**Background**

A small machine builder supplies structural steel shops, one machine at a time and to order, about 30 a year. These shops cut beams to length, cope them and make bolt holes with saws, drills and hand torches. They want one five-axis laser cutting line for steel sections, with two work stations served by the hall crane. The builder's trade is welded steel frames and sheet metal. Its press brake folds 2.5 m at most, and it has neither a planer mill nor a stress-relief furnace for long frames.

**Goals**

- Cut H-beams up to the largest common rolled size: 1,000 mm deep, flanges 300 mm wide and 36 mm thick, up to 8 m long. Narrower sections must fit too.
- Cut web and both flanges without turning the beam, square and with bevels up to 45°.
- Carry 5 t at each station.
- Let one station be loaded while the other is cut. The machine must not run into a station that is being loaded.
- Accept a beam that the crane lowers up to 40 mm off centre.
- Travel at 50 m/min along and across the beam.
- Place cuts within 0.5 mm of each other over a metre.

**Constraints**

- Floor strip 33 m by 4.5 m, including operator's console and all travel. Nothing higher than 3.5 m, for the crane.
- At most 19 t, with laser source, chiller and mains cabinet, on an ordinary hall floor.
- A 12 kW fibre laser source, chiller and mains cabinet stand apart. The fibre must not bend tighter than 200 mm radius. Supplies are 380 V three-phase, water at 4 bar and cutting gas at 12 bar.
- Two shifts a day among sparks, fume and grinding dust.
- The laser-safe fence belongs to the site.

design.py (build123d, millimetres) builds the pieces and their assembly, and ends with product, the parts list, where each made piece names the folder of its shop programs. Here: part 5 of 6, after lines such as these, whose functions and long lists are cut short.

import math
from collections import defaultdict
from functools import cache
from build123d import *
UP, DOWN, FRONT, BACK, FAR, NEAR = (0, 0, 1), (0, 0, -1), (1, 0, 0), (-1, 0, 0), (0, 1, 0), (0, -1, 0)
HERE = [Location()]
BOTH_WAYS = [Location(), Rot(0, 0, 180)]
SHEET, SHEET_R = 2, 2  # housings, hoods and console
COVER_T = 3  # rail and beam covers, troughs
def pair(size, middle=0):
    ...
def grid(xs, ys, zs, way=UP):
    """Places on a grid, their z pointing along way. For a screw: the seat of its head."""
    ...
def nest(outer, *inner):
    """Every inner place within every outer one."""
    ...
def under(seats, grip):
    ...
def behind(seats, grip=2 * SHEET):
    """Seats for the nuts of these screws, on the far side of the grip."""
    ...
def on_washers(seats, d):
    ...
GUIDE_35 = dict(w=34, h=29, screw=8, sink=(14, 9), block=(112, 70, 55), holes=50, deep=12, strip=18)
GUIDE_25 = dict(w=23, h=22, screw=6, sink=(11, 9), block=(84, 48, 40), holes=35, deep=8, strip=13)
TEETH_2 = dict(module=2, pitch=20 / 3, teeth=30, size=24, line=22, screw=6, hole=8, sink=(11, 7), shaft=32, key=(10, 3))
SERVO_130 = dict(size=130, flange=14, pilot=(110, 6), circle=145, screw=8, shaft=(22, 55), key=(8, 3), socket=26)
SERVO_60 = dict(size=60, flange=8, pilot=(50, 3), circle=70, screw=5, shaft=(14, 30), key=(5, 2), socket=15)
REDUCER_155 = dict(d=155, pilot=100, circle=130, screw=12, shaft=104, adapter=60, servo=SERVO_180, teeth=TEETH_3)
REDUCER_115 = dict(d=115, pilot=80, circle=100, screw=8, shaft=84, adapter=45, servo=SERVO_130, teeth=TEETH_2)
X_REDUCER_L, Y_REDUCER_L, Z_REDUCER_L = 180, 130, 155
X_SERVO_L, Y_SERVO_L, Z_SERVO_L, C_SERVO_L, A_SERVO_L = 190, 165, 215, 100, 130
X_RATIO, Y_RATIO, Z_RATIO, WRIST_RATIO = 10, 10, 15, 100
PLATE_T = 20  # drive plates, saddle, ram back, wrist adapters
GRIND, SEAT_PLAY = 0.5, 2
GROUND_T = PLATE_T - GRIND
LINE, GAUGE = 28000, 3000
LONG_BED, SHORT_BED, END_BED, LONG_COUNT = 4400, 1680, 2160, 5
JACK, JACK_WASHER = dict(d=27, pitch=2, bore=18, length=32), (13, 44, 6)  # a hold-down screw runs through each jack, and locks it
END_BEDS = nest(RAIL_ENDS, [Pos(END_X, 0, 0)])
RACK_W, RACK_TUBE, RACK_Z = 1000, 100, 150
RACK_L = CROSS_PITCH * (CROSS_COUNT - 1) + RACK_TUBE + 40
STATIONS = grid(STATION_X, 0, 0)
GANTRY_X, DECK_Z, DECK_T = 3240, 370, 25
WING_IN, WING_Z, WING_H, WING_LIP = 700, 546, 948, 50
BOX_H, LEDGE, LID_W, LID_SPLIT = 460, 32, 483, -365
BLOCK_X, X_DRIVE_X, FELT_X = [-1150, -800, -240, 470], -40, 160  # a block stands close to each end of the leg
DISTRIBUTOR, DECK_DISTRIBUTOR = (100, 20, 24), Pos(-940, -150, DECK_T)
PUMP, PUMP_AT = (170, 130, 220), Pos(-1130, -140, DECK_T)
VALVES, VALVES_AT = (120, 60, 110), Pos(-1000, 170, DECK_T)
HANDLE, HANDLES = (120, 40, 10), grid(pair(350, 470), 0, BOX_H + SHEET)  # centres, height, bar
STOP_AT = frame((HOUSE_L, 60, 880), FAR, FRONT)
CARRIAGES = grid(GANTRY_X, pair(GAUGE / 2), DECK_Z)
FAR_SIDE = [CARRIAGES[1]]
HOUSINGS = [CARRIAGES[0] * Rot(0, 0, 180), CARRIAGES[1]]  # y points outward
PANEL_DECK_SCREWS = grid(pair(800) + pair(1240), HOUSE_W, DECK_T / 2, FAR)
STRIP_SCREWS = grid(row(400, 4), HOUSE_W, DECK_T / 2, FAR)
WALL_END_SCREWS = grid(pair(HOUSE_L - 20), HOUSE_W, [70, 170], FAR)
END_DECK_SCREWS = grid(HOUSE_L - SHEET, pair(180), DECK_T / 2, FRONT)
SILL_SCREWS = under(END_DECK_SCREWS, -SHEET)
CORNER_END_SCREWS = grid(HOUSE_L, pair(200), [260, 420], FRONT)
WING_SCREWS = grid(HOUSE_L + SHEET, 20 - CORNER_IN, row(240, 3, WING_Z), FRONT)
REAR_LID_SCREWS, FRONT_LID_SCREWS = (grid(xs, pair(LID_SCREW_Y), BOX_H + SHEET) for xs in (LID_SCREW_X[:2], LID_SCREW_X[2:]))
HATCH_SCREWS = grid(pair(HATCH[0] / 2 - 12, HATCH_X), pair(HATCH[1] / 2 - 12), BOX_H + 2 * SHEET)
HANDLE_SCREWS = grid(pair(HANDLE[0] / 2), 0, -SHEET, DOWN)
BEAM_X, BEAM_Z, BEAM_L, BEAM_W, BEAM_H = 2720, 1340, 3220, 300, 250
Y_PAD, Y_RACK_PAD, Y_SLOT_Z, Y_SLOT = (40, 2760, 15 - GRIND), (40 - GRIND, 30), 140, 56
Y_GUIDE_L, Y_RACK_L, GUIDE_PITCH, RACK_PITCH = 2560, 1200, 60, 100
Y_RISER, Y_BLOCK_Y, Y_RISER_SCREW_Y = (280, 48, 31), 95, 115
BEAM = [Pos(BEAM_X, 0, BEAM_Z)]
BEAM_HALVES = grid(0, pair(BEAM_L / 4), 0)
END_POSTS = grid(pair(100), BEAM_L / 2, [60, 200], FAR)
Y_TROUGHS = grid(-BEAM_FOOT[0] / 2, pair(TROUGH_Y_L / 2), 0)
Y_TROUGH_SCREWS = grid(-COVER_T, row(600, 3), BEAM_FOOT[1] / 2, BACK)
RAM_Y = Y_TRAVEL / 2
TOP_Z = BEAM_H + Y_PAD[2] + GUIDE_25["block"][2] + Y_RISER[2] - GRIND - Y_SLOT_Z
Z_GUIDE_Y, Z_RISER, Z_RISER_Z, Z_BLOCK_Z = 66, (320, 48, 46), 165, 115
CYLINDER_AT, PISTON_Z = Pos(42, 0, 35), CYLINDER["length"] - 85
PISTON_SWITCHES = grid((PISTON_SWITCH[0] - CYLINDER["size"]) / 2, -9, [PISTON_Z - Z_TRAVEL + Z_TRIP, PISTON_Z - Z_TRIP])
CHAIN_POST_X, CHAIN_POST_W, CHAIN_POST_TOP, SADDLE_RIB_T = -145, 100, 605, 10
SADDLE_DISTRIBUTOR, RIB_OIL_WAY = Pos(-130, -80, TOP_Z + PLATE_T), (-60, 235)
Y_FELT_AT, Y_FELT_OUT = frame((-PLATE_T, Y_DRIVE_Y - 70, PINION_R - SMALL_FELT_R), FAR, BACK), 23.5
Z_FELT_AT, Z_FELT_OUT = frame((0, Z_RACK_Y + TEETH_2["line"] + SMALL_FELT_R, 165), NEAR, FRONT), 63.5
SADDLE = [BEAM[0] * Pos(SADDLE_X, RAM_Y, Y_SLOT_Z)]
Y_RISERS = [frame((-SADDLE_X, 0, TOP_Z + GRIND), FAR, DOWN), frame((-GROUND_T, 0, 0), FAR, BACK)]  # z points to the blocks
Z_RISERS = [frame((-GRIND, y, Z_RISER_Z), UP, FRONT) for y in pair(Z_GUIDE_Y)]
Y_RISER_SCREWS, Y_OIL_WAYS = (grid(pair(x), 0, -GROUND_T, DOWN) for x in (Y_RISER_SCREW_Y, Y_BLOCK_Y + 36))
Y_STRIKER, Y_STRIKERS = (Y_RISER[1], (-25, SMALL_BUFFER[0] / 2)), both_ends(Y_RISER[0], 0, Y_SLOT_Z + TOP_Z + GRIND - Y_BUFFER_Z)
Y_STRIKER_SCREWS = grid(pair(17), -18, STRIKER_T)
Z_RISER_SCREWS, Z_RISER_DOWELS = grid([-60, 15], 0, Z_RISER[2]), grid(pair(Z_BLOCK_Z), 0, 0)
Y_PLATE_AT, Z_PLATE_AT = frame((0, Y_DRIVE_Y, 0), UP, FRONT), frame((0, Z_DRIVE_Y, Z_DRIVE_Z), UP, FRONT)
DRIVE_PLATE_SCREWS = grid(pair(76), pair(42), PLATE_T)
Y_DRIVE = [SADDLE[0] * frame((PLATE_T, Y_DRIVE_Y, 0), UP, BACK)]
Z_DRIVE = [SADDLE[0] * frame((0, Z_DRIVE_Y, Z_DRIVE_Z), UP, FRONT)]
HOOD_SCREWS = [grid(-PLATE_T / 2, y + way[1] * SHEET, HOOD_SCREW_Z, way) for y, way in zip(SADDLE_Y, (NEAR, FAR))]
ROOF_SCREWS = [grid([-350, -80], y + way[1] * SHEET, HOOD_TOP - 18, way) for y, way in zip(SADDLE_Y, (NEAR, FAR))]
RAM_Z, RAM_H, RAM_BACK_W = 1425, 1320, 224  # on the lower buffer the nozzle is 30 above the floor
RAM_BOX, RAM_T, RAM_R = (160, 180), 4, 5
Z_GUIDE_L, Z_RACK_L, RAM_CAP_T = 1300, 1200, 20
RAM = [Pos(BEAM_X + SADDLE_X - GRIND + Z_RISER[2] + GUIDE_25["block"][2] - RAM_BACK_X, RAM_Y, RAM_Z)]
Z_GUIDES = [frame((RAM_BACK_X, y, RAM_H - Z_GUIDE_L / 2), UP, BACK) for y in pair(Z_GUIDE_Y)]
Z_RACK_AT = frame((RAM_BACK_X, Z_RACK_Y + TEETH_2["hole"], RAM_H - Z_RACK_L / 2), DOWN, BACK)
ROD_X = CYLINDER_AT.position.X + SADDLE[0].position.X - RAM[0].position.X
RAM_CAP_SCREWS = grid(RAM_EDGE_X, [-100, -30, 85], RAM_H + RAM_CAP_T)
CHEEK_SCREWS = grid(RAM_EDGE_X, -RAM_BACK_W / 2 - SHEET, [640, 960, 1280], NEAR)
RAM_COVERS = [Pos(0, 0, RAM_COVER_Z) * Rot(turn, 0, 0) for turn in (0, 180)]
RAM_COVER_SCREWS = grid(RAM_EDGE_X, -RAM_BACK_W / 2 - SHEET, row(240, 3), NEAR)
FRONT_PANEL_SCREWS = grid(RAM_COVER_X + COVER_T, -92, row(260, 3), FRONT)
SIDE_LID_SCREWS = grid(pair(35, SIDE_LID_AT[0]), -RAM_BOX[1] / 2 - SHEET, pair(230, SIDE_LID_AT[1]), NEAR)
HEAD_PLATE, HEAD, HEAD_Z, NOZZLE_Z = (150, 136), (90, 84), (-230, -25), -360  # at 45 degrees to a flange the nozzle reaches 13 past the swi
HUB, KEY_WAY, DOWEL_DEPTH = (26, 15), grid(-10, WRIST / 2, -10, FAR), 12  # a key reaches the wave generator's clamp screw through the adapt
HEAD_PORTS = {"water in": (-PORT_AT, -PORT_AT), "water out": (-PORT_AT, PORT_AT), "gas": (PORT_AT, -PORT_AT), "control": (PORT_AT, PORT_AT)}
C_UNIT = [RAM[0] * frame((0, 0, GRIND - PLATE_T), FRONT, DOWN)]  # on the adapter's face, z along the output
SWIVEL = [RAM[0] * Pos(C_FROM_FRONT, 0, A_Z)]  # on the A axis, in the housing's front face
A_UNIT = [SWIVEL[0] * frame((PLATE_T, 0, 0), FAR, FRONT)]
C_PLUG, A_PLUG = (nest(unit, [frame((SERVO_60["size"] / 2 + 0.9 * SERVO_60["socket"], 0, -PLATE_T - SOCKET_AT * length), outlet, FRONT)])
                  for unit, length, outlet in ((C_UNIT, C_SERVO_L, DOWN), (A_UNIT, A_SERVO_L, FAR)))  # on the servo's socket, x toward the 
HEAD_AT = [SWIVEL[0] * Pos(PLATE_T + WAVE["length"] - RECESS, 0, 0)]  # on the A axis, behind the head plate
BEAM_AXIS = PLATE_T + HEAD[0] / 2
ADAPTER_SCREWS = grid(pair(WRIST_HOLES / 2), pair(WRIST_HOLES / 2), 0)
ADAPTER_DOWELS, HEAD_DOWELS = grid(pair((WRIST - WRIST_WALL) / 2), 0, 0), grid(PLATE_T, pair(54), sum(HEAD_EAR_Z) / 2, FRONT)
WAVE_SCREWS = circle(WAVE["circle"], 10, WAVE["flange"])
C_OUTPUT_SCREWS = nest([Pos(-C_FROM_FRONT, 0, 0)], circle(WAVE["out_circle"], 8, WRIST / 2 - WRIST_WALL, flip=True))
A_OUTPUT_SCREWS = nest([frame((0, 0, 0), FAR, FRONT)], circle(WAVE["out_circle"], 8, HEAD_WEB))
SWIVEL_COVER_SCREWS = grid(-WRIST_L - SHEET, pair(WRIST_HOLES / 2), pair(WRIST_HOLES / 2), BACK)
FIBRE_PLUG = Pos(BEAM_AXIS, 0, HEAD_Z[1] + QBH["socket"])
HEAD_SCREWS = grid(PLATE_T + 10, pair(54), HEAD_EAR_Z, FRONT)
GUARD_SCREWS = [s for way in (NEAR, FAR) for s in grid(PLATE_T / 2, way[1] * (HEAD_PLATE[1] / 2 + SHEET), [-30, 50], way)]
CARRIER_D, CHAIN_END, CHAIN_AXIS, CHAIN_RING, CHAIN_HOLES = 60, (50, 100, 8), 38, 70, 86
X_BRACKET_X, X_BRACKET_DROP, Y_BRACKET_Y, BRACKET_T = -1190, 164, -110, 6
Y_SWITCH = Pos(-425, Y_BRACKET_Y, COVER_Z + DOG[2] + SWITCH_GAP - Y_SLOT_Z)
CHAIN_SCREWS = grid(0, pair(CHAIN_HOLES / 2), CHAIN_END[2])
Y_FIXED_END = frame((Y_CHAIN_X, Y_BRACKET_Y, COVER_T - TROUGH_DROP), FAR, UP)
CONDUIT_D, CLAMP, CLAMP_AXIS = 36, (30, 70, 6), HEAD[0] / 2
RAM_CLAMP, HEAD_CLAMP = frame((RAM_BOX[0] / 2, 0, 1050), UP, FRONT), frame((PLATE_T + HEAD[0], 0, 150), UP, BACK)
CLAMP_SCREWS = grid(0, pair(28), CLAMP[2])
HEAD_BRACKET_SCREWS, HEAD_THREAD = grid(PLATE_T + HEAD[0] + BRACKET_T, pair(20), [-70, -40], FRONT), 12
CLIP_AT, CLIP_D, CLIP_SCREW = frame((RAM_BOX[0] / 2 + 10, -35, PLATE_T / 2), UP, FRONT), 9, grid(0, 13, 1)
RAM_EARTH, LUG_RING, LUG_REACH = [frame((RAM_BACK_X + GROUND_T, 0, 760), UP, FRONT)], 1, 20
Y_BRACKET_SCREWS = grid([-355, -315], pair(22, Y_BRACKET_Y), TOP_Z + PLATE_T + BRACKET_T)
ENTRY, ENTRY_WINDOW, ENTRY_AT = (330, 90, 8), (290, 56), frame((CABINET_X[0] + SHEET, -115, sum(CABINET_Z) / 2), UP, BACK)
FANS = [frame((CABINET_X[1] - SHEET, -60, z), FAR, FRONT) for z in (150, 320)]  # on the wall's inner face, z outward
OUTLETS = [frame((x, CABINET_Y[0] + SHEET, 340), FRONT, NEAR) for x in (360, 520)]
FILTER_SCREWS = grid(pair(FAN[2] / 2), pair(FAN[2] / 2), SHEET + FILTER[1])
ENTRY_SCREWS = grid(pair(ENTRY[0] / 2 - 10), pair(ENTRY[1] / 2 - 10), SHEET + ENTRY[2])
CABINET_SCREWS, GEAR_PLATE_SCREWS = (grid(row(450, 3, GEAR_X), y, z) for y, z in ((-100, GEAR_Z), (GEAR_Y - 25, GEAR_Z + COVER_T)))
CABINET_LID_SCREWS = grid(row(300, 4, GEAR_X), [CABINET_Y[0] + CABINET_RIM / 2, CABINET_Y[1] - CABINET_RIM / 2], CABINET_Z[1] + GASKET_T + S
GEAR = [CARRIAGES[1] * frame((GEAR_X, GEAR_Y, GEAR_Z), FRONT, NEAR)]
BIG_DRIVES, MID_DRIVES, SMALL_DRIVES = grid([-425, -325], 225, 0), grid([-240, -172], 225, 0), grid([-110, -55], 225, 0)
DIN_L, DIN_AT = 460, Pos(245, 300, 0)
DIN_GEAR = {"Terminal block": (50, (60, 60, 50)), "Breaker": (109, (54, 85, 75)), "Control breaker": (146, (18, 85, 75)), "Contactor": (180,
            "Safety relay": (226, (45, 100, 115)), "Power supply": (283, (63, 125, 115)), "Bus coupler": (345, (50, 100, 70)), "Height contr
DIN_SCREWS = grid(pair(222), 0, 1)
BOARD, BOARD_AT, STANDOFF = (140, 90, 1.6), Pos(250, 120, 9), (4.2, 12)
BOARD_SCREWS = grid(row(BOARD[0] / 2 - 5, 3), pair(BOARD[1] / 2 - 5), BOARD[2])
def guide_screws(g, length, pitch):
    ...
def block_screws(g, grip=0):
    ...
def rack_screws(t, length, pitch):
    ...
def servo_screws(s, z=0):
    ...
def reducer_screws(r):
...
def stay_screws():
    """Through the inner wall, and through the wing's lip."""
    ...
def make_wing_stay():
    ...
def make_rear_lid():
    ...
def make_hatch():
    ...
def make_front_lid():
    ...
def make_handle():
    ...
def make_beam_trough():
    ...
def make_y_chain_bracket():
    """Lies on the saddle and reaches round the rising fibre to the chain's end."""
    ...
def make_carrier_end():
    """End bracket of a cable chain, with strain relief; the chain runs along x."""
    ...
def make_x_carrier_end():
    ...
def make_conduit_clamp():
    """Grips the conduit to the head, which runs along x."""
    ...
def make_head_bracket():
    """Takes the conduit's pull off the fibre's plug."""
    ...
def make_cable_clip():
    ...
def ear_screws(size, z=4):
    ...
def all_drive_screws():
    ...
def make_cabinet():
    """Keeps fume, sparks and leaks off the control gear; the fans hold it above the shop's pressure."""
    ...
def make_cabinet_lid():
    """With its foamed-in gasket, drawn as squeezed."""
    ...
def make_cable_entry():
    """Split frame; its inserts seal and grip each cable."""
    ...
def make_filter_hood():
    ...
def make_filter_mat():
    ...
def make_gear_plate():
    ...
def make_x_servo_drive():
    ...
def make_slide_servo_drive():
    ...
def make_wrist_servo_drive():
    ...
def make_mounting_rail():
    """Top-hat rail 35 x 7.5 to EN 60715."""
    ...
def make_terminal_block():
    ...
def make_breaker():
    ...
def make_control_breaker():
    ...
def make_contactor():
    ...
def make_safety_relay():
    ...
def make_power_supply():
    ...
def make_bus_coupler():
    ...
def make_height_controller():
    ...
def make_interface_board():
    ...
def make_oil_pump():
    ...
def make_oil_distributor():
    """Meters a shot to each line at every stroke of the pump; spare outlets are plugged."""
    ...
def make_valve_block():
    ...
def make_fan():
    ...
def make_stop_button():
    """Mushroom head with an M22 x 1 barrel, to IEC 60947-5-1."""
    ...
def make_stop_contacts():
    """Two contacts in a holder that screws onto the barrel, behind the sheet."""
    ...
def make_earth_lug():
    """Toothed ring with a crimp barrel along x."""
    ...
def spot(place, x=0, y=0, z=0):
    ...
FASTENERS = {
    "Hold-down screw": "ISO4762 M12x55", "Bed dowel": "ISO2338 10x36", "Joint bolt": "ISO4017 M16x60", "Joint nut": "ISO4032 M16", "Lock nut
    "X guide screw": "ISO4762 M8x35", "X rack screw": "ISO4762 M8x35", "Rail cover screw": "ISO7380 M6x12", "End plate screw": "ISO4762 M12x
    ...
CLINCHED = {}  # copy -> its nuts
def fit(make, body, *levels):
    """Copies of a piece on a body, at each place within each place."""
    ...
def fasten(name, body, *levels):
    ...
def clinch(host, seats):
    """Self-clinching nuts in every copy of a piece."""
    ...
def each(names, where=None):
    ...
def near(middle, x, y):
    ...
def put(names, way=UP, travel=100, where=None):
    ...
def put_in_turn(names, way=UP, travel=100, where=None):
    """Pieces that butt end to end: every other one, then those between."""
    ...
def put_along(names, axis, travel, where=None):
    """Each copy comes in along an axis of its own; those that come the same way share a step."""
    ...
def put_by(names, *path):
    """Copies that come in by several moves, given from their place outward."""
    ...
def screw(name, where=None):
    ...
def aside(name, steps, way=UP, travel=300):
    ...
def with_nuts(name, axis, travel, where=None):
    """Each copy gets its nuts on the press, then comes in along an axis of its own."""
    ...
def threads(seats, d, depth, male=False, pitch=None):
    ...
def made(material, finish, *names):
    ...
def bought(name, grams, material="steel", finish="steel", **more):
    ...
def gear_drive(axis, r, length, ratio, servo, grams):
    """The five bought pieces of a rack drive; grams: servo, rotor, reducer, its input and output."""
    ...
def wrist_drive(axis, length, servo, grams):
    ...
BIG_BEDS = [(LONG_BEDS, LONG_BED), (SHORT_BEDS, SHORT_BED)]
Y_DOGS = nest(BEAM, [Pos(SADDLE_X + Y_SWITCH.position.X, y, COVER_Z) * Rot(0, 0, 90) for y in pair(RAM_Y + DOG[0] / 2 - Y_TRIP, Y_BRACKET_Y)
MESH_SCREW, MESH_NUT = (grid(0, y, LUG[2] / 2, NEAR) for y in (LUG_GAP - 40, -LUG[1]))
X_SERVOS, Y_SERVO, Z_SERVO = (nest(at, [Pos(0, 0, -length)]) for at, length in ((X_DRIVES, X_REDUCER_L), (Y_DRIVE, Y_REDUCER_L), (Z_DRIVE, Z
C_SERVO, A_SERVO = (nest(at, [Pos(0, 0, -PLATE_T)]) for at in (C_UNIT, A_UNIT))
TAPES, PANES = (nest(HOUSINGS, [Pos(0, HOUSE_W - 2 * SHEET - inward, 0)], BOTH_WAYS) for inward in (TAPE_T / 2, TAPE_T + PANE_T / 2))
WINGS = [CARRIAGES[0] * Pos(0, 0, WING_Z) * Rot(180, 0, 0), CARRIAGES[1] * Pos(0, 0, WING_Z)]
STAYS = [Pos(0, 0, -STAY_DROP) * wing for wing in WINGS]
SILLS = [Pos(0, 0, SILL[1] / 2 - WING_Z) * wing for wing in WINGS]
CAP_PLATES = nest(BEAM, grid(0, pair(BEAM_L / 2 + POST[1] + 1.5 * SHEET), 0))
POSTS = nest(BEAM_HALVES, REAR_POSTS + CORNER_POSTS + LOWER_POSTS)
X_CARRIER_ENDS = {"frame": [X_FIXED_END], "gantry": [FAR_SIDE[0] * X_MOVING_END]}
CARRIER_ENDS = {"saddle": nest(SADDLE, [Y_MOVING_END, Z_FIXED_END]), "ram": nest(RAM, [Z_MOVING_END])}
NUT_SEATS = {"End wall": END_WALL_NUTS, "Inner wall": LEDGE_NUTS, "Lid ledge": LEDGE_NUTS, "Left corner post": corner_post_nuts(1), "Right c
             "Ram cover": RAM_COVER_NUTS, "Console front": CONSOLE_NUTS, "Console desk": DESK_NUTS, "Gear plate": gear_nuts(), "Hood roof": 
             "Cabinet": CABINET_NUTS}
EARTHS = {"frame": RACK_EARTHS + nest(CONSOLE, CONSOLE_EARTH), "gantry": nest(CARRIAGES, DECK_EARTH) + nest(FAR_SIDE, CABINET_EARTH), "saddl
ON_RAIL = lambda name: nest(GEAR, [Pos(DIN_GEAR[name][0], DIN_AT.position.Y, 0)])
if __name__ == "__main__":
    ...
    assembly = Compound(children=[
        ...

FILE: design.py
        *fit(make_beam_rear_cover, "gantry", BEAM, BEAM_HALVES),  # Beam rear cover
        *fit(make_beam_corner_cover, "gantry", BEAM, BEAM_HALVES),  # Beam corner cover
        *fit(make_beam_lower_cover, "gantry", BEAM, BEAM_HALVES),  # Beam lower cover
        *fasten("Beam cover screw", "gantry", BEAM, post_screws(POSTS)),  # Beam cover screw
        *fit(make_switch_dog, "gantry", Y_DOGS),  # Switch dog
        *fit(make_beam_end_cap, "gantry", BEAM, BOTH_WAYS),  # Beam end cap
        *fit(make_beam_end_plate, "gantry", CAP_PLATES),  # Beam end plate
        *fasten("Beam cap screw", "gantry", BEAM, BOTH_WAYS, post_screws(END_POSTS, 2 * SHEET)),  # Beam cap screw
        *fit(make_beam_trough, "gantry", BEAM, Y_TROUGHS),  # Beam trough
        *fasten("Trough screw", "gantry", BEAM, Y_TROUGHS, Y_TROUGH_SCREWS),  # Trough screw

        *fit(make_end_wall, "gantry", CARRIAGES, BOTH_WAYS),  # End wall
        *fasten("End wall screw", "gantry", CARRIAGES, BOTH_WAYS[1:], END_DECK_SCREWS),  # End wall screw
        *fit(make_sill, "gantry", SILLS),  # Sill
        *fasten("Sill screw", "gantry", CARRIAGES, SILL_SCREWS),  # Sill screw
        *fit(make_inner_wall, "gantry", HOUSINGS, BOTH_WAYS[1:]),  # Inner wall
        *fit(make_outer_panel, "gantry", HOUSINGS),  # Outer panel
        *fit(make_lid_ledge, "gantry", HOUSINGS),  # Lid ledge
        *fit(make_vent_strip, "gantry", HOUSINGS),  # Vent strip
        *fasten("Panel screw", "gantry", CARRIAGES, BOTH_WAYS, PANEL_DECK_SCREWS + STRIP_SCREWS),  # Panel screw
        *fasten("Wall screw", "gantry", CARRIAGES, BOTH_WAYS, WALL_END_SCREWS),  # Wall screw
        *fit(make_rear_lid, "gantry", CARRIAGES),  # Rear lid
        *fit(make_hatch, "gantry", CARRIAGES),  # Hatch
        *fasten("Hatch screw", "gantry", CARRIAGES, HATCH_SCREWS),  # Hatch screw
        *fit(make_front_lid, "gantry", CARRIAGES),  # Front lid
        *fit(make_handle, "gantry", CARRIAGES, HANDLES),  # Handle
        *fasten("Handle screw", "gantry", CARRIAGES, HANDLES, HANDLE_SCREWS),  # Handle screw
        *fasten("Lid screw", "gantry", CARRIAGES, REAR_LID_SCREWS + FRONT_LID_SCREWS),  # Lid screw
        *fit(make_left_corner_post, "gantry", HOUSINGS),  # Left corner post
        *fit(make_right_corner_post, "gantry", HOUSINGS),  # Right corner post
        *fit(make_window, "gantry", PANES),  # Window
        *fit(make_stop_button, "gantry", HOUSINGS, [STOP_AT]),  # Stop button
        *fit(make_stop_contacts, "gantry", HOUSINGS, [STOP_AT]),  # Stop contacts
        *fasten("Post screw", "gantry", HOUSINGS, nest(BOTH_WAYS, CORNER_END_SCREWS) + corner_side_screws(1) + corner_side_screws(-1)),  # Post screw
        *fit(make_wing, "gantry", WINGS),  # Wing
        *fasten("Wing screw", "gantry", WINGS, [Pos(0, 0, -WING_Z)], WING_SCREWS),  # Wing screw
        *fit(make_wing_stay, "gantry", STAYS),  # Wing stay
        *[bolt for seat in stay_screws() for bolt in fasten("Stay screw", "gantry", STAYS, [seat])],  # Stay screw

        *fit(make_cabinet, "gantry", FAR_SIDE),  # Cabinet
        *fasten("Cabinet screw", "gantry", FAR_SIDE, CABINET_SCREWS),  # Cabinet screw
        *fit(make_cable_entry, "gantry", FAR_SIDE, [ENTRY_AT]),  # Cable entry
        *fasten("Entry screw", "gantry", FAR_SIDE, [ENTRY_AT], ENTRY_SCREWS),  # Entry screw
        *fit(make_cabinet_lid, "gantry", FAR_SIDE),  # Cabinet lid
        *fasten("Cabinet lid screw", "gantry", FAR_SIDE, CABINET_LID_SCREWS),  # Cabinet lid screw
        *fit(make_gear_plate, "gantry", GEAR),  # Gear plate
        *fasten("Gear plate screw", "gantry", FAR_SIDE, GEAR_PLATE_SCREWS),  # Gear plate screw
        *fit(make_x_servo_drive, "gantry", GEAR, BIG_DRIVES),  # X servo drive
        *fit(make_slide_servo_drive, "gantry", GEAR, MID_DRIVES),  # Slide servo drive
        *fit(make_wrist_servo_drive, "gantry", GEAR, SMALL_DRIVES),  # Wrist servo drive
        *fasten("Drive screw", "gantry", GEAR, all_drive_screws()),  # Drive screw
        *fit(make_mounting_rail, "gantry", GEAR, [DIN_AT]),  # Mounting rail
        *fasten("Mounting rail screw", "gantry", GEAR, [DIN_AT], DIN_SCREWS),  # Mounting rail screw
        *fit(make_terminal_block, "gantry", ON_RAIL("Terminal block")),  # Terminal block
        *fit(make_breaker, "gantry", ON_RAIL("Breaker")),  # Breaker
        *fit(make_control_breaker, "gantry", ON_RAIL("Control breaker")),  # Control breaker
        *fit(make_contactor, "gantry", ON_RAIL("Contactor")),  # Contactor
        *fit(make_safety_relay, "gantry", ON_RAIL("Safety relay")),  # Safety relay
        *fit(make_power_supply, "gantry", ON_RAIL("Power supply")),  # Power supply
        *fit(make_bus_coupler, "gantry", ON_RAIL("Bus coupler")),  # Bus coupler
        *fit(make_height_controller, "gantry", ON_RAIL("Height controller")),  # Height controller
        *fasten("Standoff", "gantry", GEAR, [BOARD_AT], under(BOARD_SCREWS, BOARD[2] + STANDOFF[1])),  # Standoff
        *fit(make_interface_board, "gantry", GEAR, [BOARD_AT]),  # Interface board
        *fasten("Board screw", "gantry", GEAR, [BOARD_AT], BOARD_SCREWS),  # Board screw
        *fit(make_oil_pump, "gantry", FAR_SIDE, [PUMP_AT]),  # Oil pump
        *fit(make_valve_block, "gantry", FAR_SIDE, [VALVES_AT]),  # Valve block
        *fasten("Unit screw", "gantry", FAR_SIDE, nest([PUMP_AT], ear_screws(PUMP)) + nest([VALVES_AT], ear_screws(VALVES))),  # Unit screw
        *fit(make_fan, "gantry", FAR_SIDE, FANS),  # Fan
        *fit(make_filter_mat, "gantry", FAR_SIDE, FANS + OUTLETS),  # Filter mat
        *fit(make_filter_hood, "gantry", FAR_SIDE, FANS + OUTLETS),  # Filter hood
        *fasten("Fan screw", "gantry", FAR_SIDE, FANS + OUTLETS, FILTER_SCREWS),  # Fan screw

        *fit(make_y_block, "saddle", SADDLE, Y_RISERS, riser_blocks(Y_RISER, Y_BLOCK_Y)),  # Y block

        *fit(make_y_riser, "saddle", SADDLE, Y_RISERS),  # Y riser
        *fasten("Y block screw", "saddle", SADDLE, Y_RISERS, riser_block_screws(Y_RISER, Y_BLOCK_Y)),  # Y block screw
        *fit(make_y_striker, "saddle", SADDLE, Y_RISERS[:1], Y_STRIKERS),  # Y striker
        *fasten("Y striker screw", "saddle", SADDLE, Y_RISERS[:1], Y_STRIKERS, Y_STRIKER_SCREWS),  # Y striker screw
        *fit(make_saddle_plate, "saddle", SADDLE),  # Saddle plate
        *fit(make_saddle_top, "saddle", SADDLE),  # Saddle top
        *fit(make_saddle_rib, "saddle", SADDLE, grid(0, pair((CHAIN_POST_W + SADDLE_RIB_T) / 2), 0)),  # Saddle rib
        *fit(make_chain_post, "saddle", SADDLE),  # Chain post
        *fit(make_cylinder_shelf, "saddle", SADDLE, [CYLINDER_AT]),  # Cylinder shelf
        *fit(make_mesh_lug, "saddle", SADDLE, saddle_lugs()),  # Mesh lug
        *fasten("Mesh screw", "saddle", SADDLE, saddle_lugs(), MESH_SCREW),  # Mesh screw
        *fasten("Mesh nut", "saddle", SADDLE, saddle_lugs(), MESH_NUT),  # Mesh nut
        *fasten("Saddle screw", "saddle", SADDLE, Y_RISERS, Y_RISER_SCREWS),  # Saddle screw
        *fit(make_z_block, "saddle", SADDLE, Z_RISERS, riser_blocks(Z_RISER, Z_BLOCK_Z)),  # Z block
        *fit(make_z_riser, "saddle", SADDLE, Z_RISERS),  # Z riser
        *fasten("Z block screw", "saddle", SADDLE, Z_RISERS, riser_block_screws(Z_RISER, Z_BLOCK_Z)),  # Z block screw
        *fasten("Z riser screw", "saddle", SADDLE, Z_RISERS, Z_RISER_SCREWS),  # Z riser screw
        *fasten("Riser dowel", "saddle", SADDLE, Z_RISERS, under(Z_RISER_DOWELS, 12)),  # Riser dowel
        *fit(make_small_buffer, "saddle", SADDLE, Z_RISERS[:1], z_buffer_seats()),  # Small buffer
        *fit(make_drive_plate, "saddle", SADDLE, [Y_PLATE_AT, Z_PLATE_AT * Pos(0, 0, PLATE_T) * Rot(180, 0, 0)]),  # Drive plate
        *fasten("Plate washer", "saddle", SADDLE, [Y_PLATE_AT, Z_PLATE_AT], DRIVE_PLATE_SCREWS),  # Plate washer
        *fasten("Y plate screw", "saddle", SADDLE, [Y_PLATE_AT], on_washers(DRIVE_PLATE_SCREWS, 8)),  # Y plate screw
        *fasten("Z plate screw", "saddle", SADDLE, [Z_PLATE_AT], on_washers(DRIVE_PLATE_SCREWS, 8)),  # Z plate screw
        *fit(make_y_reducer, "saddle", Y_DRIVE),  # Y reducer
        *fasten("Y reducer screw", "saddle", Y_DRIVE, reducer_screws(REDUCER_115)),  # Y reducer screw
        *fit(make_y_servo, "saddle", Y_SERVO),  # Y servo
        *fasten("Y servo screw", "saddle", Y_SERVO, servo_screws(SERVO_130)),  # Y servo screw
        *fit(make_y_rotor, "Y rotor", Y_SERVO),  # Y rotor
        *fit(make_y_reducer_input, "Y rotor", Y_DRIVE),  # Y reducer input
        *fit(make_y_reducer_output, "Y pinion", Y_DRIVE),  # Y reducer output
        *fit(make_y_pinion, "Y pinion", Y_DRIVE),  # Y pinion
        *fit(make_z_reducer, "saddle", Z_DRIVE),  # Z reducer
        *fasten("Z reducer screw", "saddle", Z_DRIVE, reducer_screws(REDUCER_115)),  # Z reducer screw
        *fit(make_z_servo, "saddle", Z_SERVO),  # Z servo
        *fasten("Z servo screw", "saddle", Z_SERVO, servo_screws(SERVO_130)),  # Z servo screw
        *fit(make_z_rotor, "Z rotor", Z_SERVO),  # Z rotor
        *fit(make_z_reducer_input, "Z rotor", Z_DRIVE),  # Z reducer input
        *fit(make_z_reducer_output, "Z pinion", Z_DRIVE, [Rot(0, 0, 90)]),  # Z reducer output
        *fit(make_z_pinion, "Z pinion", Z_DRIVE, [Rot(0, 0, 90)]),  # Z pinion
        *fit(make_y_felt_axle, "saddle", SADDLE, [Y_FELT_AT]),  # Y felt axle
        *fit(make_y_felt_wheel, "Y felt wheel", SADDLE, [Y_FELT_AT]),  # Y felt wheel
        *fit(make_z_felt_axle, "saddle", SADDLE, [Z_FELT_AT]),  # Z felt axle
        *fit(make_z_felt_wheel, "Z felt wheel", SADDLE, [Z_FELT_AT]),  # Z felt wheel
        *fit(make_oil_distributor, "saddle", SADDLE, [SADDLE_DISTRIBUTOR]),  # Oil distributor
        *fasten("Unit screw", "saddle", SADDLE, [SADDLE_DISTRIBUTOR], ear_screws(DISTRIBUTOR)),  # Unit screw
        *fit(make_balance_cylinder, "saddle", SADDLE, [CYLINDER_AT]),  # Balance cylinder
        *fit(make_piston_switch, "saddle", SADDLE, [CYLINDER_AT], PISTON_SWITCHES),  # Piston switch
        *fasten("Cylinder screw", "saddle", SADDLE, [CYLINDER_AT], cylinder_screws()),  # Cylinder screw
        *fit(make_limit_switch, "saddle", SADDLE, [Y_SWITCH]),  # Limit switch
        *fasten("Switch nut", "saddle", SADDLE, grid(Y_SWITCH.position.X, Y_BRACKET_Y, TOP_Z + PLATE_T + BRACKET_T)),  # Switch nut
        *fit(make_y_chain_bracket, "saddle", SADDLE),  # Y chain bracket
        *fasten("Y bracket screw", "saddle", SADDLE, Y_BRACKET_SCREWS),  # Y bracket screw
        *fit(make_hood_near_side, "saddle", SADDLE),  # Hood near side
        *fit(make_hood_far_side, "saddle", SADDLE),  # Hood far side
        *fit(make_hood_roof, "saddle", SADDLE),  # Hood roof
        *fasten("Hood screw", "saddle", SADDLE, HOOD_SCREWS[0] + HOOD_SCREWS[1]),  # Hood screw
        *fasten("Roof screw", "saddle", SADDLE, ROOF_SCREWS[0] + ROOF_SCREWS[1]),  # Roof screw

        *fit(make_ram_back, "ram", RAM),  # Ram back
        *fit(make_ram_box, "ram", RAM),  # Ram box
        *fit(make_ram_foot, "ram", RAM),  # Ram foot
        *fit(make_z_guide, "ram", RAM, Z_GUIDES),  # Z guide
        *fasten("Z guide screw", "ram", RAM, Z_GUIDES, guide_screws(GUIDE_25, Z_GUIDE_L, GUIDE_PITCH)),  # Z guide screw
        *fit(make_z_rack, "ram", RAM, [Z_RACK_AT]),  # Z rack
        *fasten("Z rack screw", "ram", RAM, [Z_RACK_AT], rack_screws(TEETH_2, Z_RACK_L, RACK_PITCH)),  # Z rack screw
        *fit(make_balance_rod, "ram", SADDLE, [CYLINDER_AT]),  # Balance rod
        *fasten("Rod nut", "ram", RAM, grid(ROD_X, 0, 0, DOWN)),  # Rod nut
        *fit(make_ram_cap, "ram", RAM),  # Ram cap
        *fit(make_chain_lug, "ram", RAM),  # Chain lug
        *fasten("Ram cap screw", "ram", RAM, RAM_CAP_SCREWS),  # Ram cap screw
        *fit(make_ram_cheek, "ram", RAM),  # Ram cheek
        *fit(make_ram_cover, "ram", RAM, RAM_COVERS),  # Ram cover
        *fasten("Ram cover screw", "ram", RAM, CHEEK_SCREWS + nest(RAM_COVERS, RAM_COVER_SCREWS)),  # Ram cover screw
        *fit(make_ram_front_panel, "ram", RAM),  # Ram front panel
        *fit(make_ram_side_lid, "ram", RAM),  # Ram side lid
        *fasten("Ram lid screw", "ram", RAM, nest(RAM_COVERS, FRONT_PANEL_SCREWS)),  # Ram lid screw
        *fasten("Side lid screw", "ram", RAM, SIDE_LID_SCREWS),  # Side lid screw
        *fit(make_conduit_clamp, "ram", RAM, [RAM_CLAMP]),  # Conduit clamp
        *fasten("Carrier bolt", "ram", RAM, [RAM_CLAMP], CLAMP_SCREWS),  # Carrier bolt
        *fasten("Carrier nut", "ram", RAM, [RAM_CLAMP], behind(CLAMP_SCREWS, CLAMP[2] + RAM_T)),  # Carrier nut
        *fit(make_cable_clip, "ram", RAM, [CLIP_AT]),  # Cable clip
        *fasten("Clip screw", "ram", RAM, [CLIP_AT], CLIP_SCREW),  # Clip screw
        *fit(make_wrist_adapter, "ram", C_UNIT),  # Wrist adapter
        *fasten("Adapter screw", "ram", C_UNIT, ADAPTER_SCREWS),  # Adapter screw
        *fasten("Wrist dowel", "ram", C_UNIT, under(ADAPTER_DOWELS, PLATE_T + 10)),  # Wrist dowel
        *fasten("Key way plug", "ram", C_UNIT, KEY_WAY),  # Key way plug
        *fit(make_servo_plug, "ram", C_PLUG),  # Servo plug
        *fit(make_c_servo, "ram", C_SERVO),  # C servo
        *fasten("Wrist servo screw", "ram", C_SERVO, servo_screws(SERVO_60)),  # Wrist servo screw
        *fit(make_c_reducer, "ram", C_UNIT),  # C reducer
        *fasten("Wrist reducer screw", "ram", C_UNIT, WAVE_SCREWS),  # Wrist reducer screw
        *fit(make_c_rotor, "C rotor", C_SERVO),  # C rotor
        *fit(make_c_wave_generator, "C rotor", C_UNIT),  # C wave generator

        *fit(make_c_flexspline, "swivel", C_UNIT),  # C flexspline
        *fit(make_swivel_housing, "swivel", SWIVEL),  # Swivel housing
        *fasten("C output screw", "swivel", SWIVEL, C_OUTPUT_SCREWS),  # C output screw
        *fit(make_swivel_cover, "swivel", SWIVEL),  # Swivel cover
        *fasten("Swivel cover screw", "swivel", SWIVEL, SWIVEL_COVER_SCREWS),  # Swivel cover screw
        *fit(make_wrist_adapter, "swivel", A_UNIT),  # Wrist adapter
        *fasten("Adapter screw", "swivel", A_UNIT, ADAPTER_SCREWS),  # Adapter screw
        *fasten("Wrist dowel", "swivel", A_UNIT, under(ADAPTER_DOWELS, PLATE_T + 10)),  # Wrist dowel
        *fasten("Key way plug", "swivel", A_UNIT, KEY_WAY),  # Key way plug
        *fit(make_servo_plug, "swivel", A_PLUG),  # Servo plug
        *fit(make_a_servo, "swivel", A_SERVO),  # A servo
        *fasten("Wrist servo screw", "swivel", A_SERVO, servo_screws(SERVO_60)),  # Wrist servo screw
        *fit(make_a_reducer, "swivel", A_UNIT),  # A reducer
        *fasten("Wrist reducer screw", "swivel", A_UNIT, WAVE_SCREWS),  # Wrist reducer screw
        *fit(make_a_rotor, "A rotor", A_SERVO),  # A rotor
        *fit(make_a_wave_generator, "A rotor", A_UNIT),  # A wave generator

        *fit(make_a_flexspline, "head", A_UNIT),  # A flexspline
        *fit(make_head_plate, "head", HEAD_AT),  # Head plate
        *fasten("A output screw", "head", HEAD_AT, A_OUTPUT_SCREWS),  # A output screw
        *fit(make_cutting_head, "head", HEAD_AT),  # Cutting head
        *fasten("Wrist dowel", "head", HEAD_AT, under(HEAD_DOWELS, 10)),  # Wrist dowel
        *fit(make_fibre_plug, "head", HEAD_AT, [FIBRE_PLUG]),  # Fibre plug
        *fit(make_nozzle_holder, "head", HEAD_AT, [Pos(BEAM_AXIS, 0, 0)]),  # Nozzle holder
        *fit(make_ceramic_ring, "head", HEAD_AT, [Pos(BEAM_AXIS, 0, 0)]),  # Ceramic ring
        *fit(make_nozzle, "head", HEAD_AT, [Pos(BEAM_AXIS, 0, 0)]),  # Nozzle
        *fasten("Head screw", "head", HEAD_AT, HEAD_SCREWS),  # Head screw
        *fit(make_head_bracket, "head", HEAD_AT),  # Head bracket
        *fasten("Head bracket screw", "head", HEAD_AT, HEAD_BRACKET_SCREWS),  # Head bracket screw
        *fit(make_conduit_clamp, "head", HEAD_AT, [HEAD_CLAMP]),  # Conduit clamp
        *fasten("Clamp screw", "head", HEAD_AT, [HEAD_CLAMP], CLAMP_SCREWS),  # Clamp screw
        *fit(make_near_head_guard, "head", HEAD_AT),  # Near head guard
        *fit(make_far_head_guard, "head", HEAD_AT),  # Far head guard
        *fasten("Guard screw", "head", HEAD_AT, GUARD_SCREWS),  # Guard screw

        *[lug for body, at in EARTHS.items() for lug in fit(make_earth_lug, body, at)],  # Earth lug
        *[stud for body, at in EARTHS.items() for stud in fasten("Earth screw", body, at, [Pos(0, 0, LUG_RING)])],  # Earth screw
        *[nut for host, seats in NUT_SEATS.items() for nut in clinch(host, seats)],  # Clinch nut
        *[end for body, at in CARRIER_ENDS.items() for end in fit(make_carrier_end, body, at)],  # Carrier end
        *[end for body, at in X_CARRIER_ENDS.items() for end in fit(make_x_carrier_end, body, at)],  # X carrier end
        *[bolt for body, at in (X_CARRIER_ENDS | CARRIER_ENDS).items() for bolt in fasten("Carrier screw", body, at, CHAIN_SCREWS)],  # Carrier screw
        *fit(make_carrier_end, "gantry", BEAM, [Y_FIXED_END]),  # Carrier end
        *fasten("Carrier bolt", "gantry", BEAM, [Y_FIXED_END], CHAIN_SCREWS),  # Carrier bolt
        *fasten("Carrier nut", "gantry", BEAM, [Y_FIXED_END], behind(CHAIN_SCREWS, CHAIN_END[2] + COVER_T)),  # Carrier nut
        *fit(make_window_tape, "gantry", TAPES),  # Window tape
    ])

    DARK, BLACK, WHITE, BLUE = "#2b2c2d paint", "#1c1d1e paint", "#e8e6ec paint", "#23669a paint"
    S235, S355, DC01, ALUMINIUM = "mild steel S235", "structural steel S355", "steel DC01", "aluminium 6061-T6"
    X_SET, Y_SET, Z_SET = "rack and pinion set, module 3, with felt oiling wheel", "rack and pinion set, module 2, with felt oiling wheel (Y)", "rack and pinion set, module 2, with felt oiling wheel (Z)"
    HEAD_UNIT, BALANCER = "laser cutting head 12 kW, autofocus, capacitive height sensor", "air cylinder ISO 15552, 63 x 950, with elbow, silencer and two piston switches with break contacts"
    TUBES, PAD_BARS = ["Long bed tube", "Short bed tube", "End bed tube"], [f"{bed} {use} pad" for bed in ("Long", "Short", "End") for use in ("guide", "rack")]
    RAIL_COVERS = ["Long rail cover", "Short rail cover", "End rail cover"]
    BEDS = [near(bed, length / 2 - 10 * (length != END_BED) - 5 * (length == END_BED), 300) for beds, length in BIG_BEDS for bed in beds]
    BEDS += [near(Pos(-5, 0, 0) * bed if bed.position.X < LINE / 2 else Pos(5, 0, 0) * bed, END_BED / 2 - 4, 300) for bed in END_BEDS]
    RACKS = [near(station, RACK_L / 2 + 10, RACK_W / 2) for station in STATIONS]
    DOG_COVERS = dict(zip(each(["Station dog", "Switch dog"]), ["Long rail cover-30", *(f"End rail cover-{k}" for k in (1, 4, 5, 8)), *each("Beam rear cover")]))
    DECK_LUGS, CABINET_LUG = (each("Earth lug", "gantry")[span] + each("Earth screw", "gantry")[span] for span in (slice(2), slice(2, 3)))
    SIDES = {"near": lambda p: p.Y < 0, "far": lambda p: p.Y > 0}
    one = lambda name, where: each(name, where)[0]
    pick = lambda *copies, way=UP, travel=100: [{"put": list(copies), "from": list(way), "travel": travel}]
    head_port = lambda name: list(spot(HEAD_AT[0] * Pos(*HEAD_PORTS[name]), BEAM_AXIS, 0, HEAD_Z[1] - 10))
    level = lambda z: lambda p: abs(p.Z - z) < 70

    def bed_steps(k, zone):
        steps = put(TUBES, where=zone) + put_along(["Bed cap", "End cap"], FRONT, 30, lambda p: zone(p) and 1 < p.X < LINE - 1) + put(PAD_BARS, where=zone)
        if each("Foot rib", zone):
            steps += put("Foot rib", DOWN, 120, zone) + put("Foot plate", DOWN, 50, zone) + put("Jack screw", UP, 45, zone)
        else:
            steps += put_along("End cap", BACK, 30, zone) + put("Leg block", DOWN, 50, zone) + put("Lock nut", DOWN, 50, zone) + put("Tall levelling foot", DOWN, 100, zone)
        return aside(f"bed module {k}", steps)

    def rack_steps(k, zone):
        steps = put_in_turn("Rack side tube", where=zone) + put("Rack cross tube", UP, 150, zone) + put_along("Rack tube cap", FRONT, 30, zone) + put("Leg block", DOWN, 50, zone)
        steps += put("Lock nut", DOWN, 50, zone) + put("Levelling foot", DOWN, 100, zone) + put("Toothed plate", UP, 200, zone) + screw("Toothed plate screw", zone)
        steps += put("Centring plate", UP, 250, zone) + put_along("Centring washer", UP, 20, zone) + screw("Centring screw", zone)
        return aside(f"support rack {k}", steps, travel=500)

    def carriage_steps(side, zone):
        deck = put("Deck", where=zone) + pick(*(c for c in each("Mesh lug", "gantry") if c in each("Mesh lug", zone))) + put(["Felt axle", "Felt wheel"], DOWN, 60, zone)
        drive = put("X drive plate", where=zone) + put(["X reducer", "X reducer input", "X reducer output"], UP, 130, zone) + screw("X reducer screw", zone) + put("X pinion", DOWN, 60, zone)
        drive += put(["X servo", "X rotor"], UP, 100, zone) + screw("X servo screw", zone)
        return aside(f"{side} deck", deck) + aside(f"{side} X drive", drive)

    def leg_steps(side, zone):
        way = FAR if side == "far" else NEAR
        steps = put("Leg base", where=zone) + put("Leg cheek", where=zone) + put("Leg outer wall", way, 60, zone) + put("Leg inner wall", [-v for v in way], 600, zone) + put("Leg top", where=zone)
        return aside(f"{side} leg", steps)

    def switch_steps(body):
        return put("Limit switch", UP, 60, body) + put("Switch nut", UP, 40, body)

    def earth_steps(where):
        return put_along("Earth lug", UP, 20, where) + screw("Earth screw", where)

    def dog_steps(dog, way, travel):
        return aside(f"cover with {dog.lower()}", pick(DOG_COVERS[dog]) + pick(dog, travel=10), way, travel)

    def cabinet_steps():
        steps = put("Cabinet") + put_along("Clinch nut", UP, 5, CLINCHED["Cabinet-1"]) + put_by("Fan", (-30, 0, 0), (0, 0, 400)) + put_along("Filter mat", UP, 20) + put_along("Filter hood", UP, 30)
        steps = aside("cabinet", steps + screw("Fan screw") + put("Cable entry", BACK, 20) + screw("Entry screw"), travel=500) + screw("Cabinet screw") + earth_steps(CABINET_LUG)
        steps += aside("gear plate", put("Gear plate") + put("Standoff", FAR, 20) + put_along("Clinch nut", UP, 5, CLINCHED["Gear plate-1"]), travel=450) + screw("Gear plate screw")
        steps += put_by(["X servo drive", "Slide servo drive", "Wrist servo drive", "Mounting rail"], (0, -20, 0), (0, 0, 450)) + screw("Drive screw") + screw("Mounting rail screw")
        steps += put_by("Interface board", (0, -20, 0), (0, 0, 450)) + screw("Board screw") + put_by(list(DIN_GEAR), (0, -20, 0), (0, 0, 450))
        return steps + put("Cabinet lid", UP, 50) + screw("Cabinet lid screw")

    def button_steps(zone):
        return put_along("Stop button", UP, 30, zone) + put_along("Stop contacts", DOWN, 30, zone)

    def housing_steps(side, zone):
        out = FAR if side == "far" else NEAR
        ledge = put("Lid ledge", [-v for v in out], 60, zone)
        steps = aside(f"{side} panel", put("Outer panel", where=zone) + ledge + put_along("Clinch nut", UP, 5, CLINCHED[one("Lid ledge", zone)]), out, 80) + put("Vent strip", out, 40, zone)
        steps += aside(f"{side} front lid", put("Front lid", where=zone) + put("Handle", UP, 20, zone) + screw("Handle screw", zone), UP, 60)
        for post, way in zip(("Left", "Right"), (FRONT, BACK) if side == "far" else (BACK, FRONT)):
            glazing = [step for name in ("Window tape", "Window") for step in pick(each(name, zone)[post == "Right"], way=[-v for v in out], travel=20)]
            group = put(f"{post} corner post", where=zone) + put_along("Clinch nut", UP, 5, CLINCHED[one(f"{post} corner post", zone)]) + glazing
            if post == "Left":
                group += button_steps(lambda p: zone(p) and p.Z > DECK_Z + BOX_H)
            steps += aside(f"{side} {post.lower()} post", group, way, 650)
        return steps

    def wrist_steps(axis, body, way):
        back = [-v for v in way]
        steps = put("Wrist adapter", where=body) + put([f"{axis} servo", f"{axis} rotor"], back, 50) + screw("Wrist servo screw", body)
        steps += put([f"{axis} reducer", f"{axis} flexspline", f"{axis} wave generator"], way, 40) + screw("Wrist reducer screw", body) + screw("Key way plug", body)
        return put("Wrist dowel", way, 30, body) + aside(f"{axis} drive", steps, way, 150) + screw("Adapter screw", body) + put_along("Servo plug", UP, 40, body)

    def riser_steps(axis, k, zone, way, travel, extra=()):
        steps = pick(f"{axis} riser-{k}") + put_along(f"{axis} block", DOWN, 40, zone) + screw(f"{axis} block screw", zone) + list(extra)
        return aside(f"{axis} riser {k}", steps, way, travel)

    order = [
        *put("Floor plate"),
        *(step for k, zone in enumerate(BEDS, 1) for step in bed_steps(k, zone)),
        *put("Hold-down washer", UP, 20), *put("Bed dowel", FRONT, 45), *screw("Hold-down screw"), *screw("Joint bolt"), *put("Joint nut", BACK, 30),
        *put_in_turn("X guide"), *screw("X guide screw"), *put_in_turn("X guide strip", UP, 20), *put_in_turn("X rack"), *screw("X rack screw"),
        *(step for k, x in enumerate(BLOCK_X[::-1]) for step in pick(*each("X block")[::-1][k::len(BLOCK_X)], way=BACK, travel=GANTRY_X + x + 100)),
        *put("X riser"), *screw("X block screw"), *put_along("X striker", UP, 20), *screw("X striker screw"),
        *(step for side, zone in SIDES.items() for step in carriage_steps(side, zone)),
        *screw("Deck screw"), *earth_steps(DECK_LUGS), *put("X plate washer", UP, 20), *screw("X plate screw"), *screw("Mesh screw", "gantry"), *put("Mesh nut", NEAR, 25, "gantry"), *switch_steps("gantry"),
        *put_along(RAIL_COVERS, FAR, 130, [cover for cover in each(RAIL_COVERS) if cover not in DOG_COVERS.values()]),
        *dog_steps("Station dog-1", NEAR, 130), *(step for dog in each("Switch dog", "frame") for step in dog_steps(dog, FAR, 130)), *screw("Rail cover screw"),
        *(step for k in range(1, 5) for step in aside(f"rail end {k}", pick(f"Rail end plate-{k}") + pick(f"X buffer-{k}", way=(FRONT, BACK)[k % 2 == 0], travel=30), (BACK, FRONT)[k % 2 == 0], 130)),
        *screw("End plate screw"),
        *put("Dowel", UP, 40, level(DECK_Z)),
        *(step for side, zone in SIDES.items() for step in leg_steps(side, zone)),
        *screw("Leg screw"), *put("Dowel", UP, 40, level(BEAM_Z)),
        *aside("crossbeam", put("Beam bottom") + put("Beam web") + put("Beam rib", UP, 250) + put("Beam top") + put_along(["Y guide pad", "Y rack pad", "Cover post"], UP, 30)),
        *screw("Beam screw"), *put_along("Y guide", UP, 40), *screw("Y guide screw"), *put_along("Y guide strip", UP, 20), *put_in_turn("Y rack", FRONT), *screw("Y rack screw"),
        *riser_steps("Y", 1, level(BEAM_Z + BEAM_H + 40), FAR, 700, put_along("Y striker", UP, 20) + screw("Y striker screw")), *riser_steps("Y", 2, level(BEAM_Z + Y_SLOT_Z), FAR, 700),
        *(step for k in (1, 2) for step in aside(f"Y stop {k}", pick(f"Y stop-{k}") + pick(f"Small buffer-{k}", way=(NEAR, FAR)[k - 1], travel=20), travel=100)), *screw("Y stop screw"),
        {"group": "saddle frame", "steps": put("Saddle plate") + put("Saddle top", BACK) + put("Chain post") + put("Saddle rib", UP, 250) + put("Cylinder shelf", FRONT) + put("Mesh lug", FRONT, 40, "saddle")
         + put(["Y felt axle", "Y felt wheel"], BACK, 50)}, {"put": ["@saddle frame"], "path": [[0, 0, 2 * GRIND], [100, 0, 0], [0, 0, 200]]},
        *screw("Saddle screw"), *earth_steps("saddle"), *put("Oil distributor", UP, 50, "saddle"), *screw("Unit screw", "saddle"),
        *aside("Y drive", pick("Drive plate-1") + put(["Y reducer", "Y reducer input", "Y reducer output"], FRONT) + screw("Y reducer screw") + put("Y pinion", BACK, 50)
               + put(["Y servo", "Y rotor"], FRONT) + screw("Y servo screw"), FRONT, 120),
        *pick(*each("Plate washer")[:4], way=FRONT, travel=20), *screw("Y plate screw"),
        *(step for zone, way in ((SIDES["near"], NEAR), (SIDES["far"], FAR)) for step in put(["Beam corner cover", "Beam lower cover"], way, BEAM_L / 2 + 20, zone)),
        *dog_steps("Switch dog-5", NEAR, BEAM_L / 2 + 20), *dog_steps("Switch dog-6", FAR, BEAM_L / 2 + 20), *screw("Beam cover screw"),
        *pick("Drive plate-2", way=FRONT), *pick(*each("Plate washer")[4:], way=FRONT, travel=20), *screw("Z plate screw"), *put(["Z reducer", "Z reducer input", "Z reducer output"], BACK, 120), *screw("Z reducer screw"),
        *put(["Z servo", "Z rotor"], BACK), *screw("Z servo screw"), *screw("Mesh screw", "saddle"), *put_along("Mesh nut", UP, 25, "saddle"),
        *put(["Balance cylinder", "Balance rod", "Piston switch"], UP, 130), *screw("Cylinder screw"), *put("Riser dowel", FRONT, 30),
        *riser_steps("Z", 1, lambda p: p.Y < RAM_Y, FRONT, 100, put_along("Small buffer", UP, 20, "saddle")), *riser_steps("Z", 2, lambda p: p.Y > RAM_Y, FRONT, 100), *screw("Z riser screw"),
        *aside("ram", put("Ram back") + put("Ram box", FRONT) + put("Ram foot", DOWN) + put("Z guide", BACK) + screw("Z guide screw") + put("Z rack", BACK) + screw("Z rack screw"), DOWN, RAM_H),
        *put("Rod nut", DOWN, 30), *earth_steps("ram"), *put("Z pinion", FRONT, 50), *put(["Z felt axle", "Z felt wheel"], FRONT, 110),
        *aside("ram cap", put("Ram cap") + put("Chain lug"), travel=50), *screw("Ram cap screw"),
        *put("Conduit clamp", FRONT, 30, "ram"), *screw("Carrier bolt", "ram"), *put("Carrier nut", BACK, 15, "ram"), *put("Cable clip", FRONT, 20), *screw("Clip screw"),
        *put("Ram cheek", NEAR, 20), *with_nuts("Ram cover", FRONT, 220), *screw("Ram cover screw"), *put("Ram side lid", NEAR), *screw("Side lid screw"),
        *wrist_steps("C", "ram", DOWN), *put("Ram front panel", FRONT), *screw("Ram lid screw"), *put("Swivel housing", DOWN), *screw("C output screw"),
        *wrist_steps("A", "swivel", FRONT), *put("Swivel cover", BACK, 30), *screw("Swivel cover screw"),
        *put("Head plate", FRONT), *screw("A output screw"), *put("Wrist dowel", FRONT, 30, "head"), *put(["Cutting head", "Nozzle holder", "Ceramic ring", "Nozzle"], FRONT), *screw("Head screw"), *put("Fibre plug", UP, 50),
        *aside("head bracket", put("Head bracket") + put("Conduit clamp", BACK, 30, "head") + screw("Clamp screw"), UP, 200), *screw("Head bracket screw"), *put("Near head guard", NEAR), *put("Far head guard", FAR), *screw("Guard screw"),
        *put("Beam trough", BACK), *screw("Trough screw"), *put("Y chain bracket"), *screw("Y bracket screw"), *switch_steps("saddle"),
        *with_nuts("Hood roof", UP, 900), *put("Hood near side", NEAR, 120), *put("Hood far side", FAR, 360), *screw("Hood screw"), *screw("Roof screw"),
        *put("Floor trough"), *put(["Chain pad", "Glide bar"], UP, 150), *put("X chain bracket", FAR), *screw("X bracket screw"),
        *put_along(["Carrier end", "X carrier end"], UP, 80), *screw("Carrier screw"), *screw("Carrier bolt", "gantry"), *put("Carrier nut", DOWN, 15, "gantry"),
        *put_along("Beam end cap", FAR, 100), *put("Beam end plate", NEAR, 30, SIDES["near"]), *put("Beam end plate", FAR, 30, SIDES["far"]), *screw("Beam cap screw"),
        *cabinet_steps(), *put(["Oil pump", "Valve block", "Oil distributor"], where="gantry"), *screw("Unit screw", "gantry"),
        *with_nuts("End wall", FRONT, 50), *screw("End wall screw"), *put("Sill", FRONT, 50), *put("Sill screw", FRONT, 90), *with_nuts("Inner wall", FAR, 50),
        *(step for side, zone in SIDES.items() for step in housing_steps(side, zone)[:3]),
        *screw("Panel screw"), *screw("Wall screw"), *put("Wing stay"), *screw("Stay screw", each("Stay screw")[:2]), *with_nuts("Rear lid", BACK, 1000),
        *(step for side, zone in SIDES.items() for step in housing_steps(side, zone)[3:]),
        *screw("Lid screw"), *screw("Post screw"), *put("Wing", FRONT, 50), *screw("Wing screw"), *screw("Stay screw", each("Stay screw")[2:]), *pick("Hatch-1", way=(0, 1, 0.2), travel=600), *pick("Hatch-2", way=(0, -1, 0.2), travel=600), *screw("Hatch screw"),
        *(step for k, zone in enumerate(RACKS, 1) for step in rack_steps(k, zone)),
        *put("Feed box"),
        *aside("console frame", put("Console base") + put("Console back") + pick("Console grommet-1", way=NEAR, travel=10)), *earth_steps("frame"),
        *with_nuts("Console front", FAR, 50), *pick("Console grommet-2", way=FAR, travel=10), *put("Panel computer", FAR),
        *aside("desk", put("Console desk") + put_along("Clinch nut", UP, 5, CLINCHED["Console desk-1"]) + button_steps("frame")
               + put(["Key switch", "Reset button", "Emission lamp"], UP, 30) + put("Contact block", DOWN, 30), FAR, 250),
        *put("Keyboard", UP, 30), *screw("Console screw"), *screw("Console unit screw"),
        *put("Workpiece", UP, 400),
    ]

    product = {
        "name": "Two-station laser cutting line for steel sections",
        "yearly": 30,
        "pieces": {
            **made(S355, DARK, *TUBES, "Rack side tube", "Rack cross tube"),
            **made(S235, DARK, *PAD_BARS, *RAIL_COVERS, "Bed cap", "End cap", "Rail end plate", "Foot plate", "Foot rib", "Floor plate", "Leg block", "Switch dog", "Station dog", "Rack tube cap", "Floor trough", "Glide bar", "Chain pad"),
            **made(S235, "blackened steel", "Toothed plate", "Centring plate", "X riser", "X drive plate", "Y stop", "X striker", "Y striker"),
            **made(S235, BLACK, "Deck", "Mesh lug", "Leg base", "Leg cheek", "Leg outer wall", "Leg inner wall", "Leg top", "Beam bottom", "Beam web", "Beam top", "Beam rib", "Y guide pad", "Y rack pad", "Cover post",
                   "Saddle plate", "Saddle top", "Saddle rib", "Chain post", "Cylinder shelf", "Ram cap", "Chain lug", "Ram front panel", "Head bracket", "X chain bracket", "Console base"),
            **made(S235, DARK, "Beam rear cover", "Beam corner cover", "Beam lower cover", "Beam trough"),
            **made(S235, WHITE, "Ram back", "Ram box", "Ram foot", "Y chain bracket", "Wing stay", "Sill"),
            **made(DC01, WHITE, "Outer panel", "Lid ledge", "Inner wall", "End wall", "Rear lid", "Hatch", "Front lid", "Wing", "Beam end plate", "Hood near side", "Hood far side", "Hood roof", "Swivel cover", "Console back", "Console front"),
            **made(DC01, BLUE, "Vent strip", "Left corner post", "Right corner post", "Beam end cap", "Ram cheek", "Ram cover", "Near head guard", "Far head guard", "Console desk"),
            **made(DC01, BLACK, "Ram side lid"),
            **made("galvanised steel DX51D", "zinc steel", "Gear plate"),
            **made(ALUMINIUM, "anodised aluminium", "Y riser", "Z riser", "Drive plate", "Wrist adapter", "Swivel housing", "Head plate"),
            **made("acrylic", "#2a2a1c plastic", "Window"),
            **made("FR4", "green plastic", "Interface board"),

            **{name: {"bought": size} for name, size in FASTENERS.items()},
            "X guide": bought("profile guide rail, size 35 x 4000", 25200),
            "Y guide": bought("profile guide rail, size 25 x 2560", 8200),
            "Z guide": bought("profile guide rail, size 25 x 1300", 4200),
            "X guide strip": bought("self-adhesive cover strip for a guide rail, size 35 x 4000", 285, "stainless steel", "stainless steel"),
            "Y guide strip": bought("self-adhesive cover strip for a guide rail, size 25 x 2560", 130, "stainless steel", "stainless steel"),
            "Jack screw": bought("hollow levelling screw M27 x 2, bore 18", 75, finish="zinc steel", threads=threads([Pos(0, 0, JACK["length"])], JACK["d"], JACK["length"], male=True, pitch=JACK["pitch"])),
            "Hold-down washer": bought("hardened thick washer 13 x 44 x 6", 65, finish="blackened steel"),
            "X block": bought("linear ball guide block, size 35", 1450, threads=threads(block_screws(GUIDE_35), 8, GUIDE_35["deep"])),
            "Y block": bought("linear ball guide block, size 25", 510, threads=threads(block_screws(GUIDE_25), 6, GUIDE_25["deep"])),
            "Z block": bought("linear ball guide block, size 25", 510, threads=threads(block_screws(GUIDE_25), 6, GUIDE_25["deep"])),
            "X rack": bought(X_SET, 11400, finish="blackened steel"), "X pinion": bought(X_SET, 750),
            "Felt wheel": bought(X_SET, 30, "felt", "white felt"), "Felt axle": bought(X_SET, 130, threads=threads([Pos(0, 0, DECK_T)], 12, DECK_T, male=True)),
            "Y rack": bought(Y_SET, 4800, finish="blackened steel"), "Y pinion": bought(Y_SET, 450),
            "Z rack": bought(Z_SET, 4800, finish="blackened steel"), "Z pinion": bought(Z_SET, 450),
            **{f"{axis} felt wheel": bought(unit, 8, "felt", "white felt") for axis, unit in (("Y", Y_SET), ("Z", Z_SET))},
            **{f"{axis} felt axle": bought(unit, grams, threads=threads(HERE, 8, PLATE_T, male=True)) for axis, unit, grams in (("Y", Y_SET, 65), ("Z", Z_SET, 125))},
            **gear_drive("X", REDUCER_155, X_REDUCER_L, X_RATIO, "AC servo motor 3 kW 380 V, 14.3 N m, 23-bit multi-turn absolute encoder", (12500, 6500, 14000, 1500, 4500)),
            **gear_drive("Y", REDUCER_115, Y_REDUCER_L, Y_RATIO, "AC servo motor 1 kW 380 V, 4.8 N m, 23-bit multi-turn absolute encoder", (4800, 2200, 5200, 500, 1700)),
            **gear_drive("Z", REDUCER_115, Z_REDUCER_L, Z_RATIO, "AC servo motor 1.5 kW 380 V, 7.2 N m, 24 V brake, 23-bit multi-turn absolute encoder", (6900, 2900, 6200, 500, 2400)),
            **wrist_drive("C", C_SERVO_L, "AC servo motor 400 W 220 V, 1.27 N m, 23-bit multi-turn absolute encoder", 900),
            **wrist_drive("A", A_SERVO_L, "AC servo motor 400 W 220 V, 1.27 N m, 24 V brake, 23-bit multi-turn absolute encoder", 1300),
            "Balance cylinder": bought(BALANCER, 6000, "aluminium", "black paint", threads=threads(under(cylinder_screws(), GROUND_T), 8, 18)),
            "Balance rod": bought(BALANCER, 2900, threads=threads([Pos(0, 0, RAM_Z + PLATE_T - spot(SADDLE[0] * CYLINDER_AT).Z)], 16, 32, male=True, pitch=1.5)),
            "Piston switch": bought(BALANCER, 5, "plastic", "black plastic"),
            "Cutting head": bought(HEAD_UNIT, 6500, "aluminium", "black paint", threads=threads(under(HEAD_BRACKET_SCREWS, BRACKET_T), 6, HEAD_THREAD)),
            "Nozzle holder": bought(HEAD_UNIT, 1100, "stainless steel", "stainless steel"),
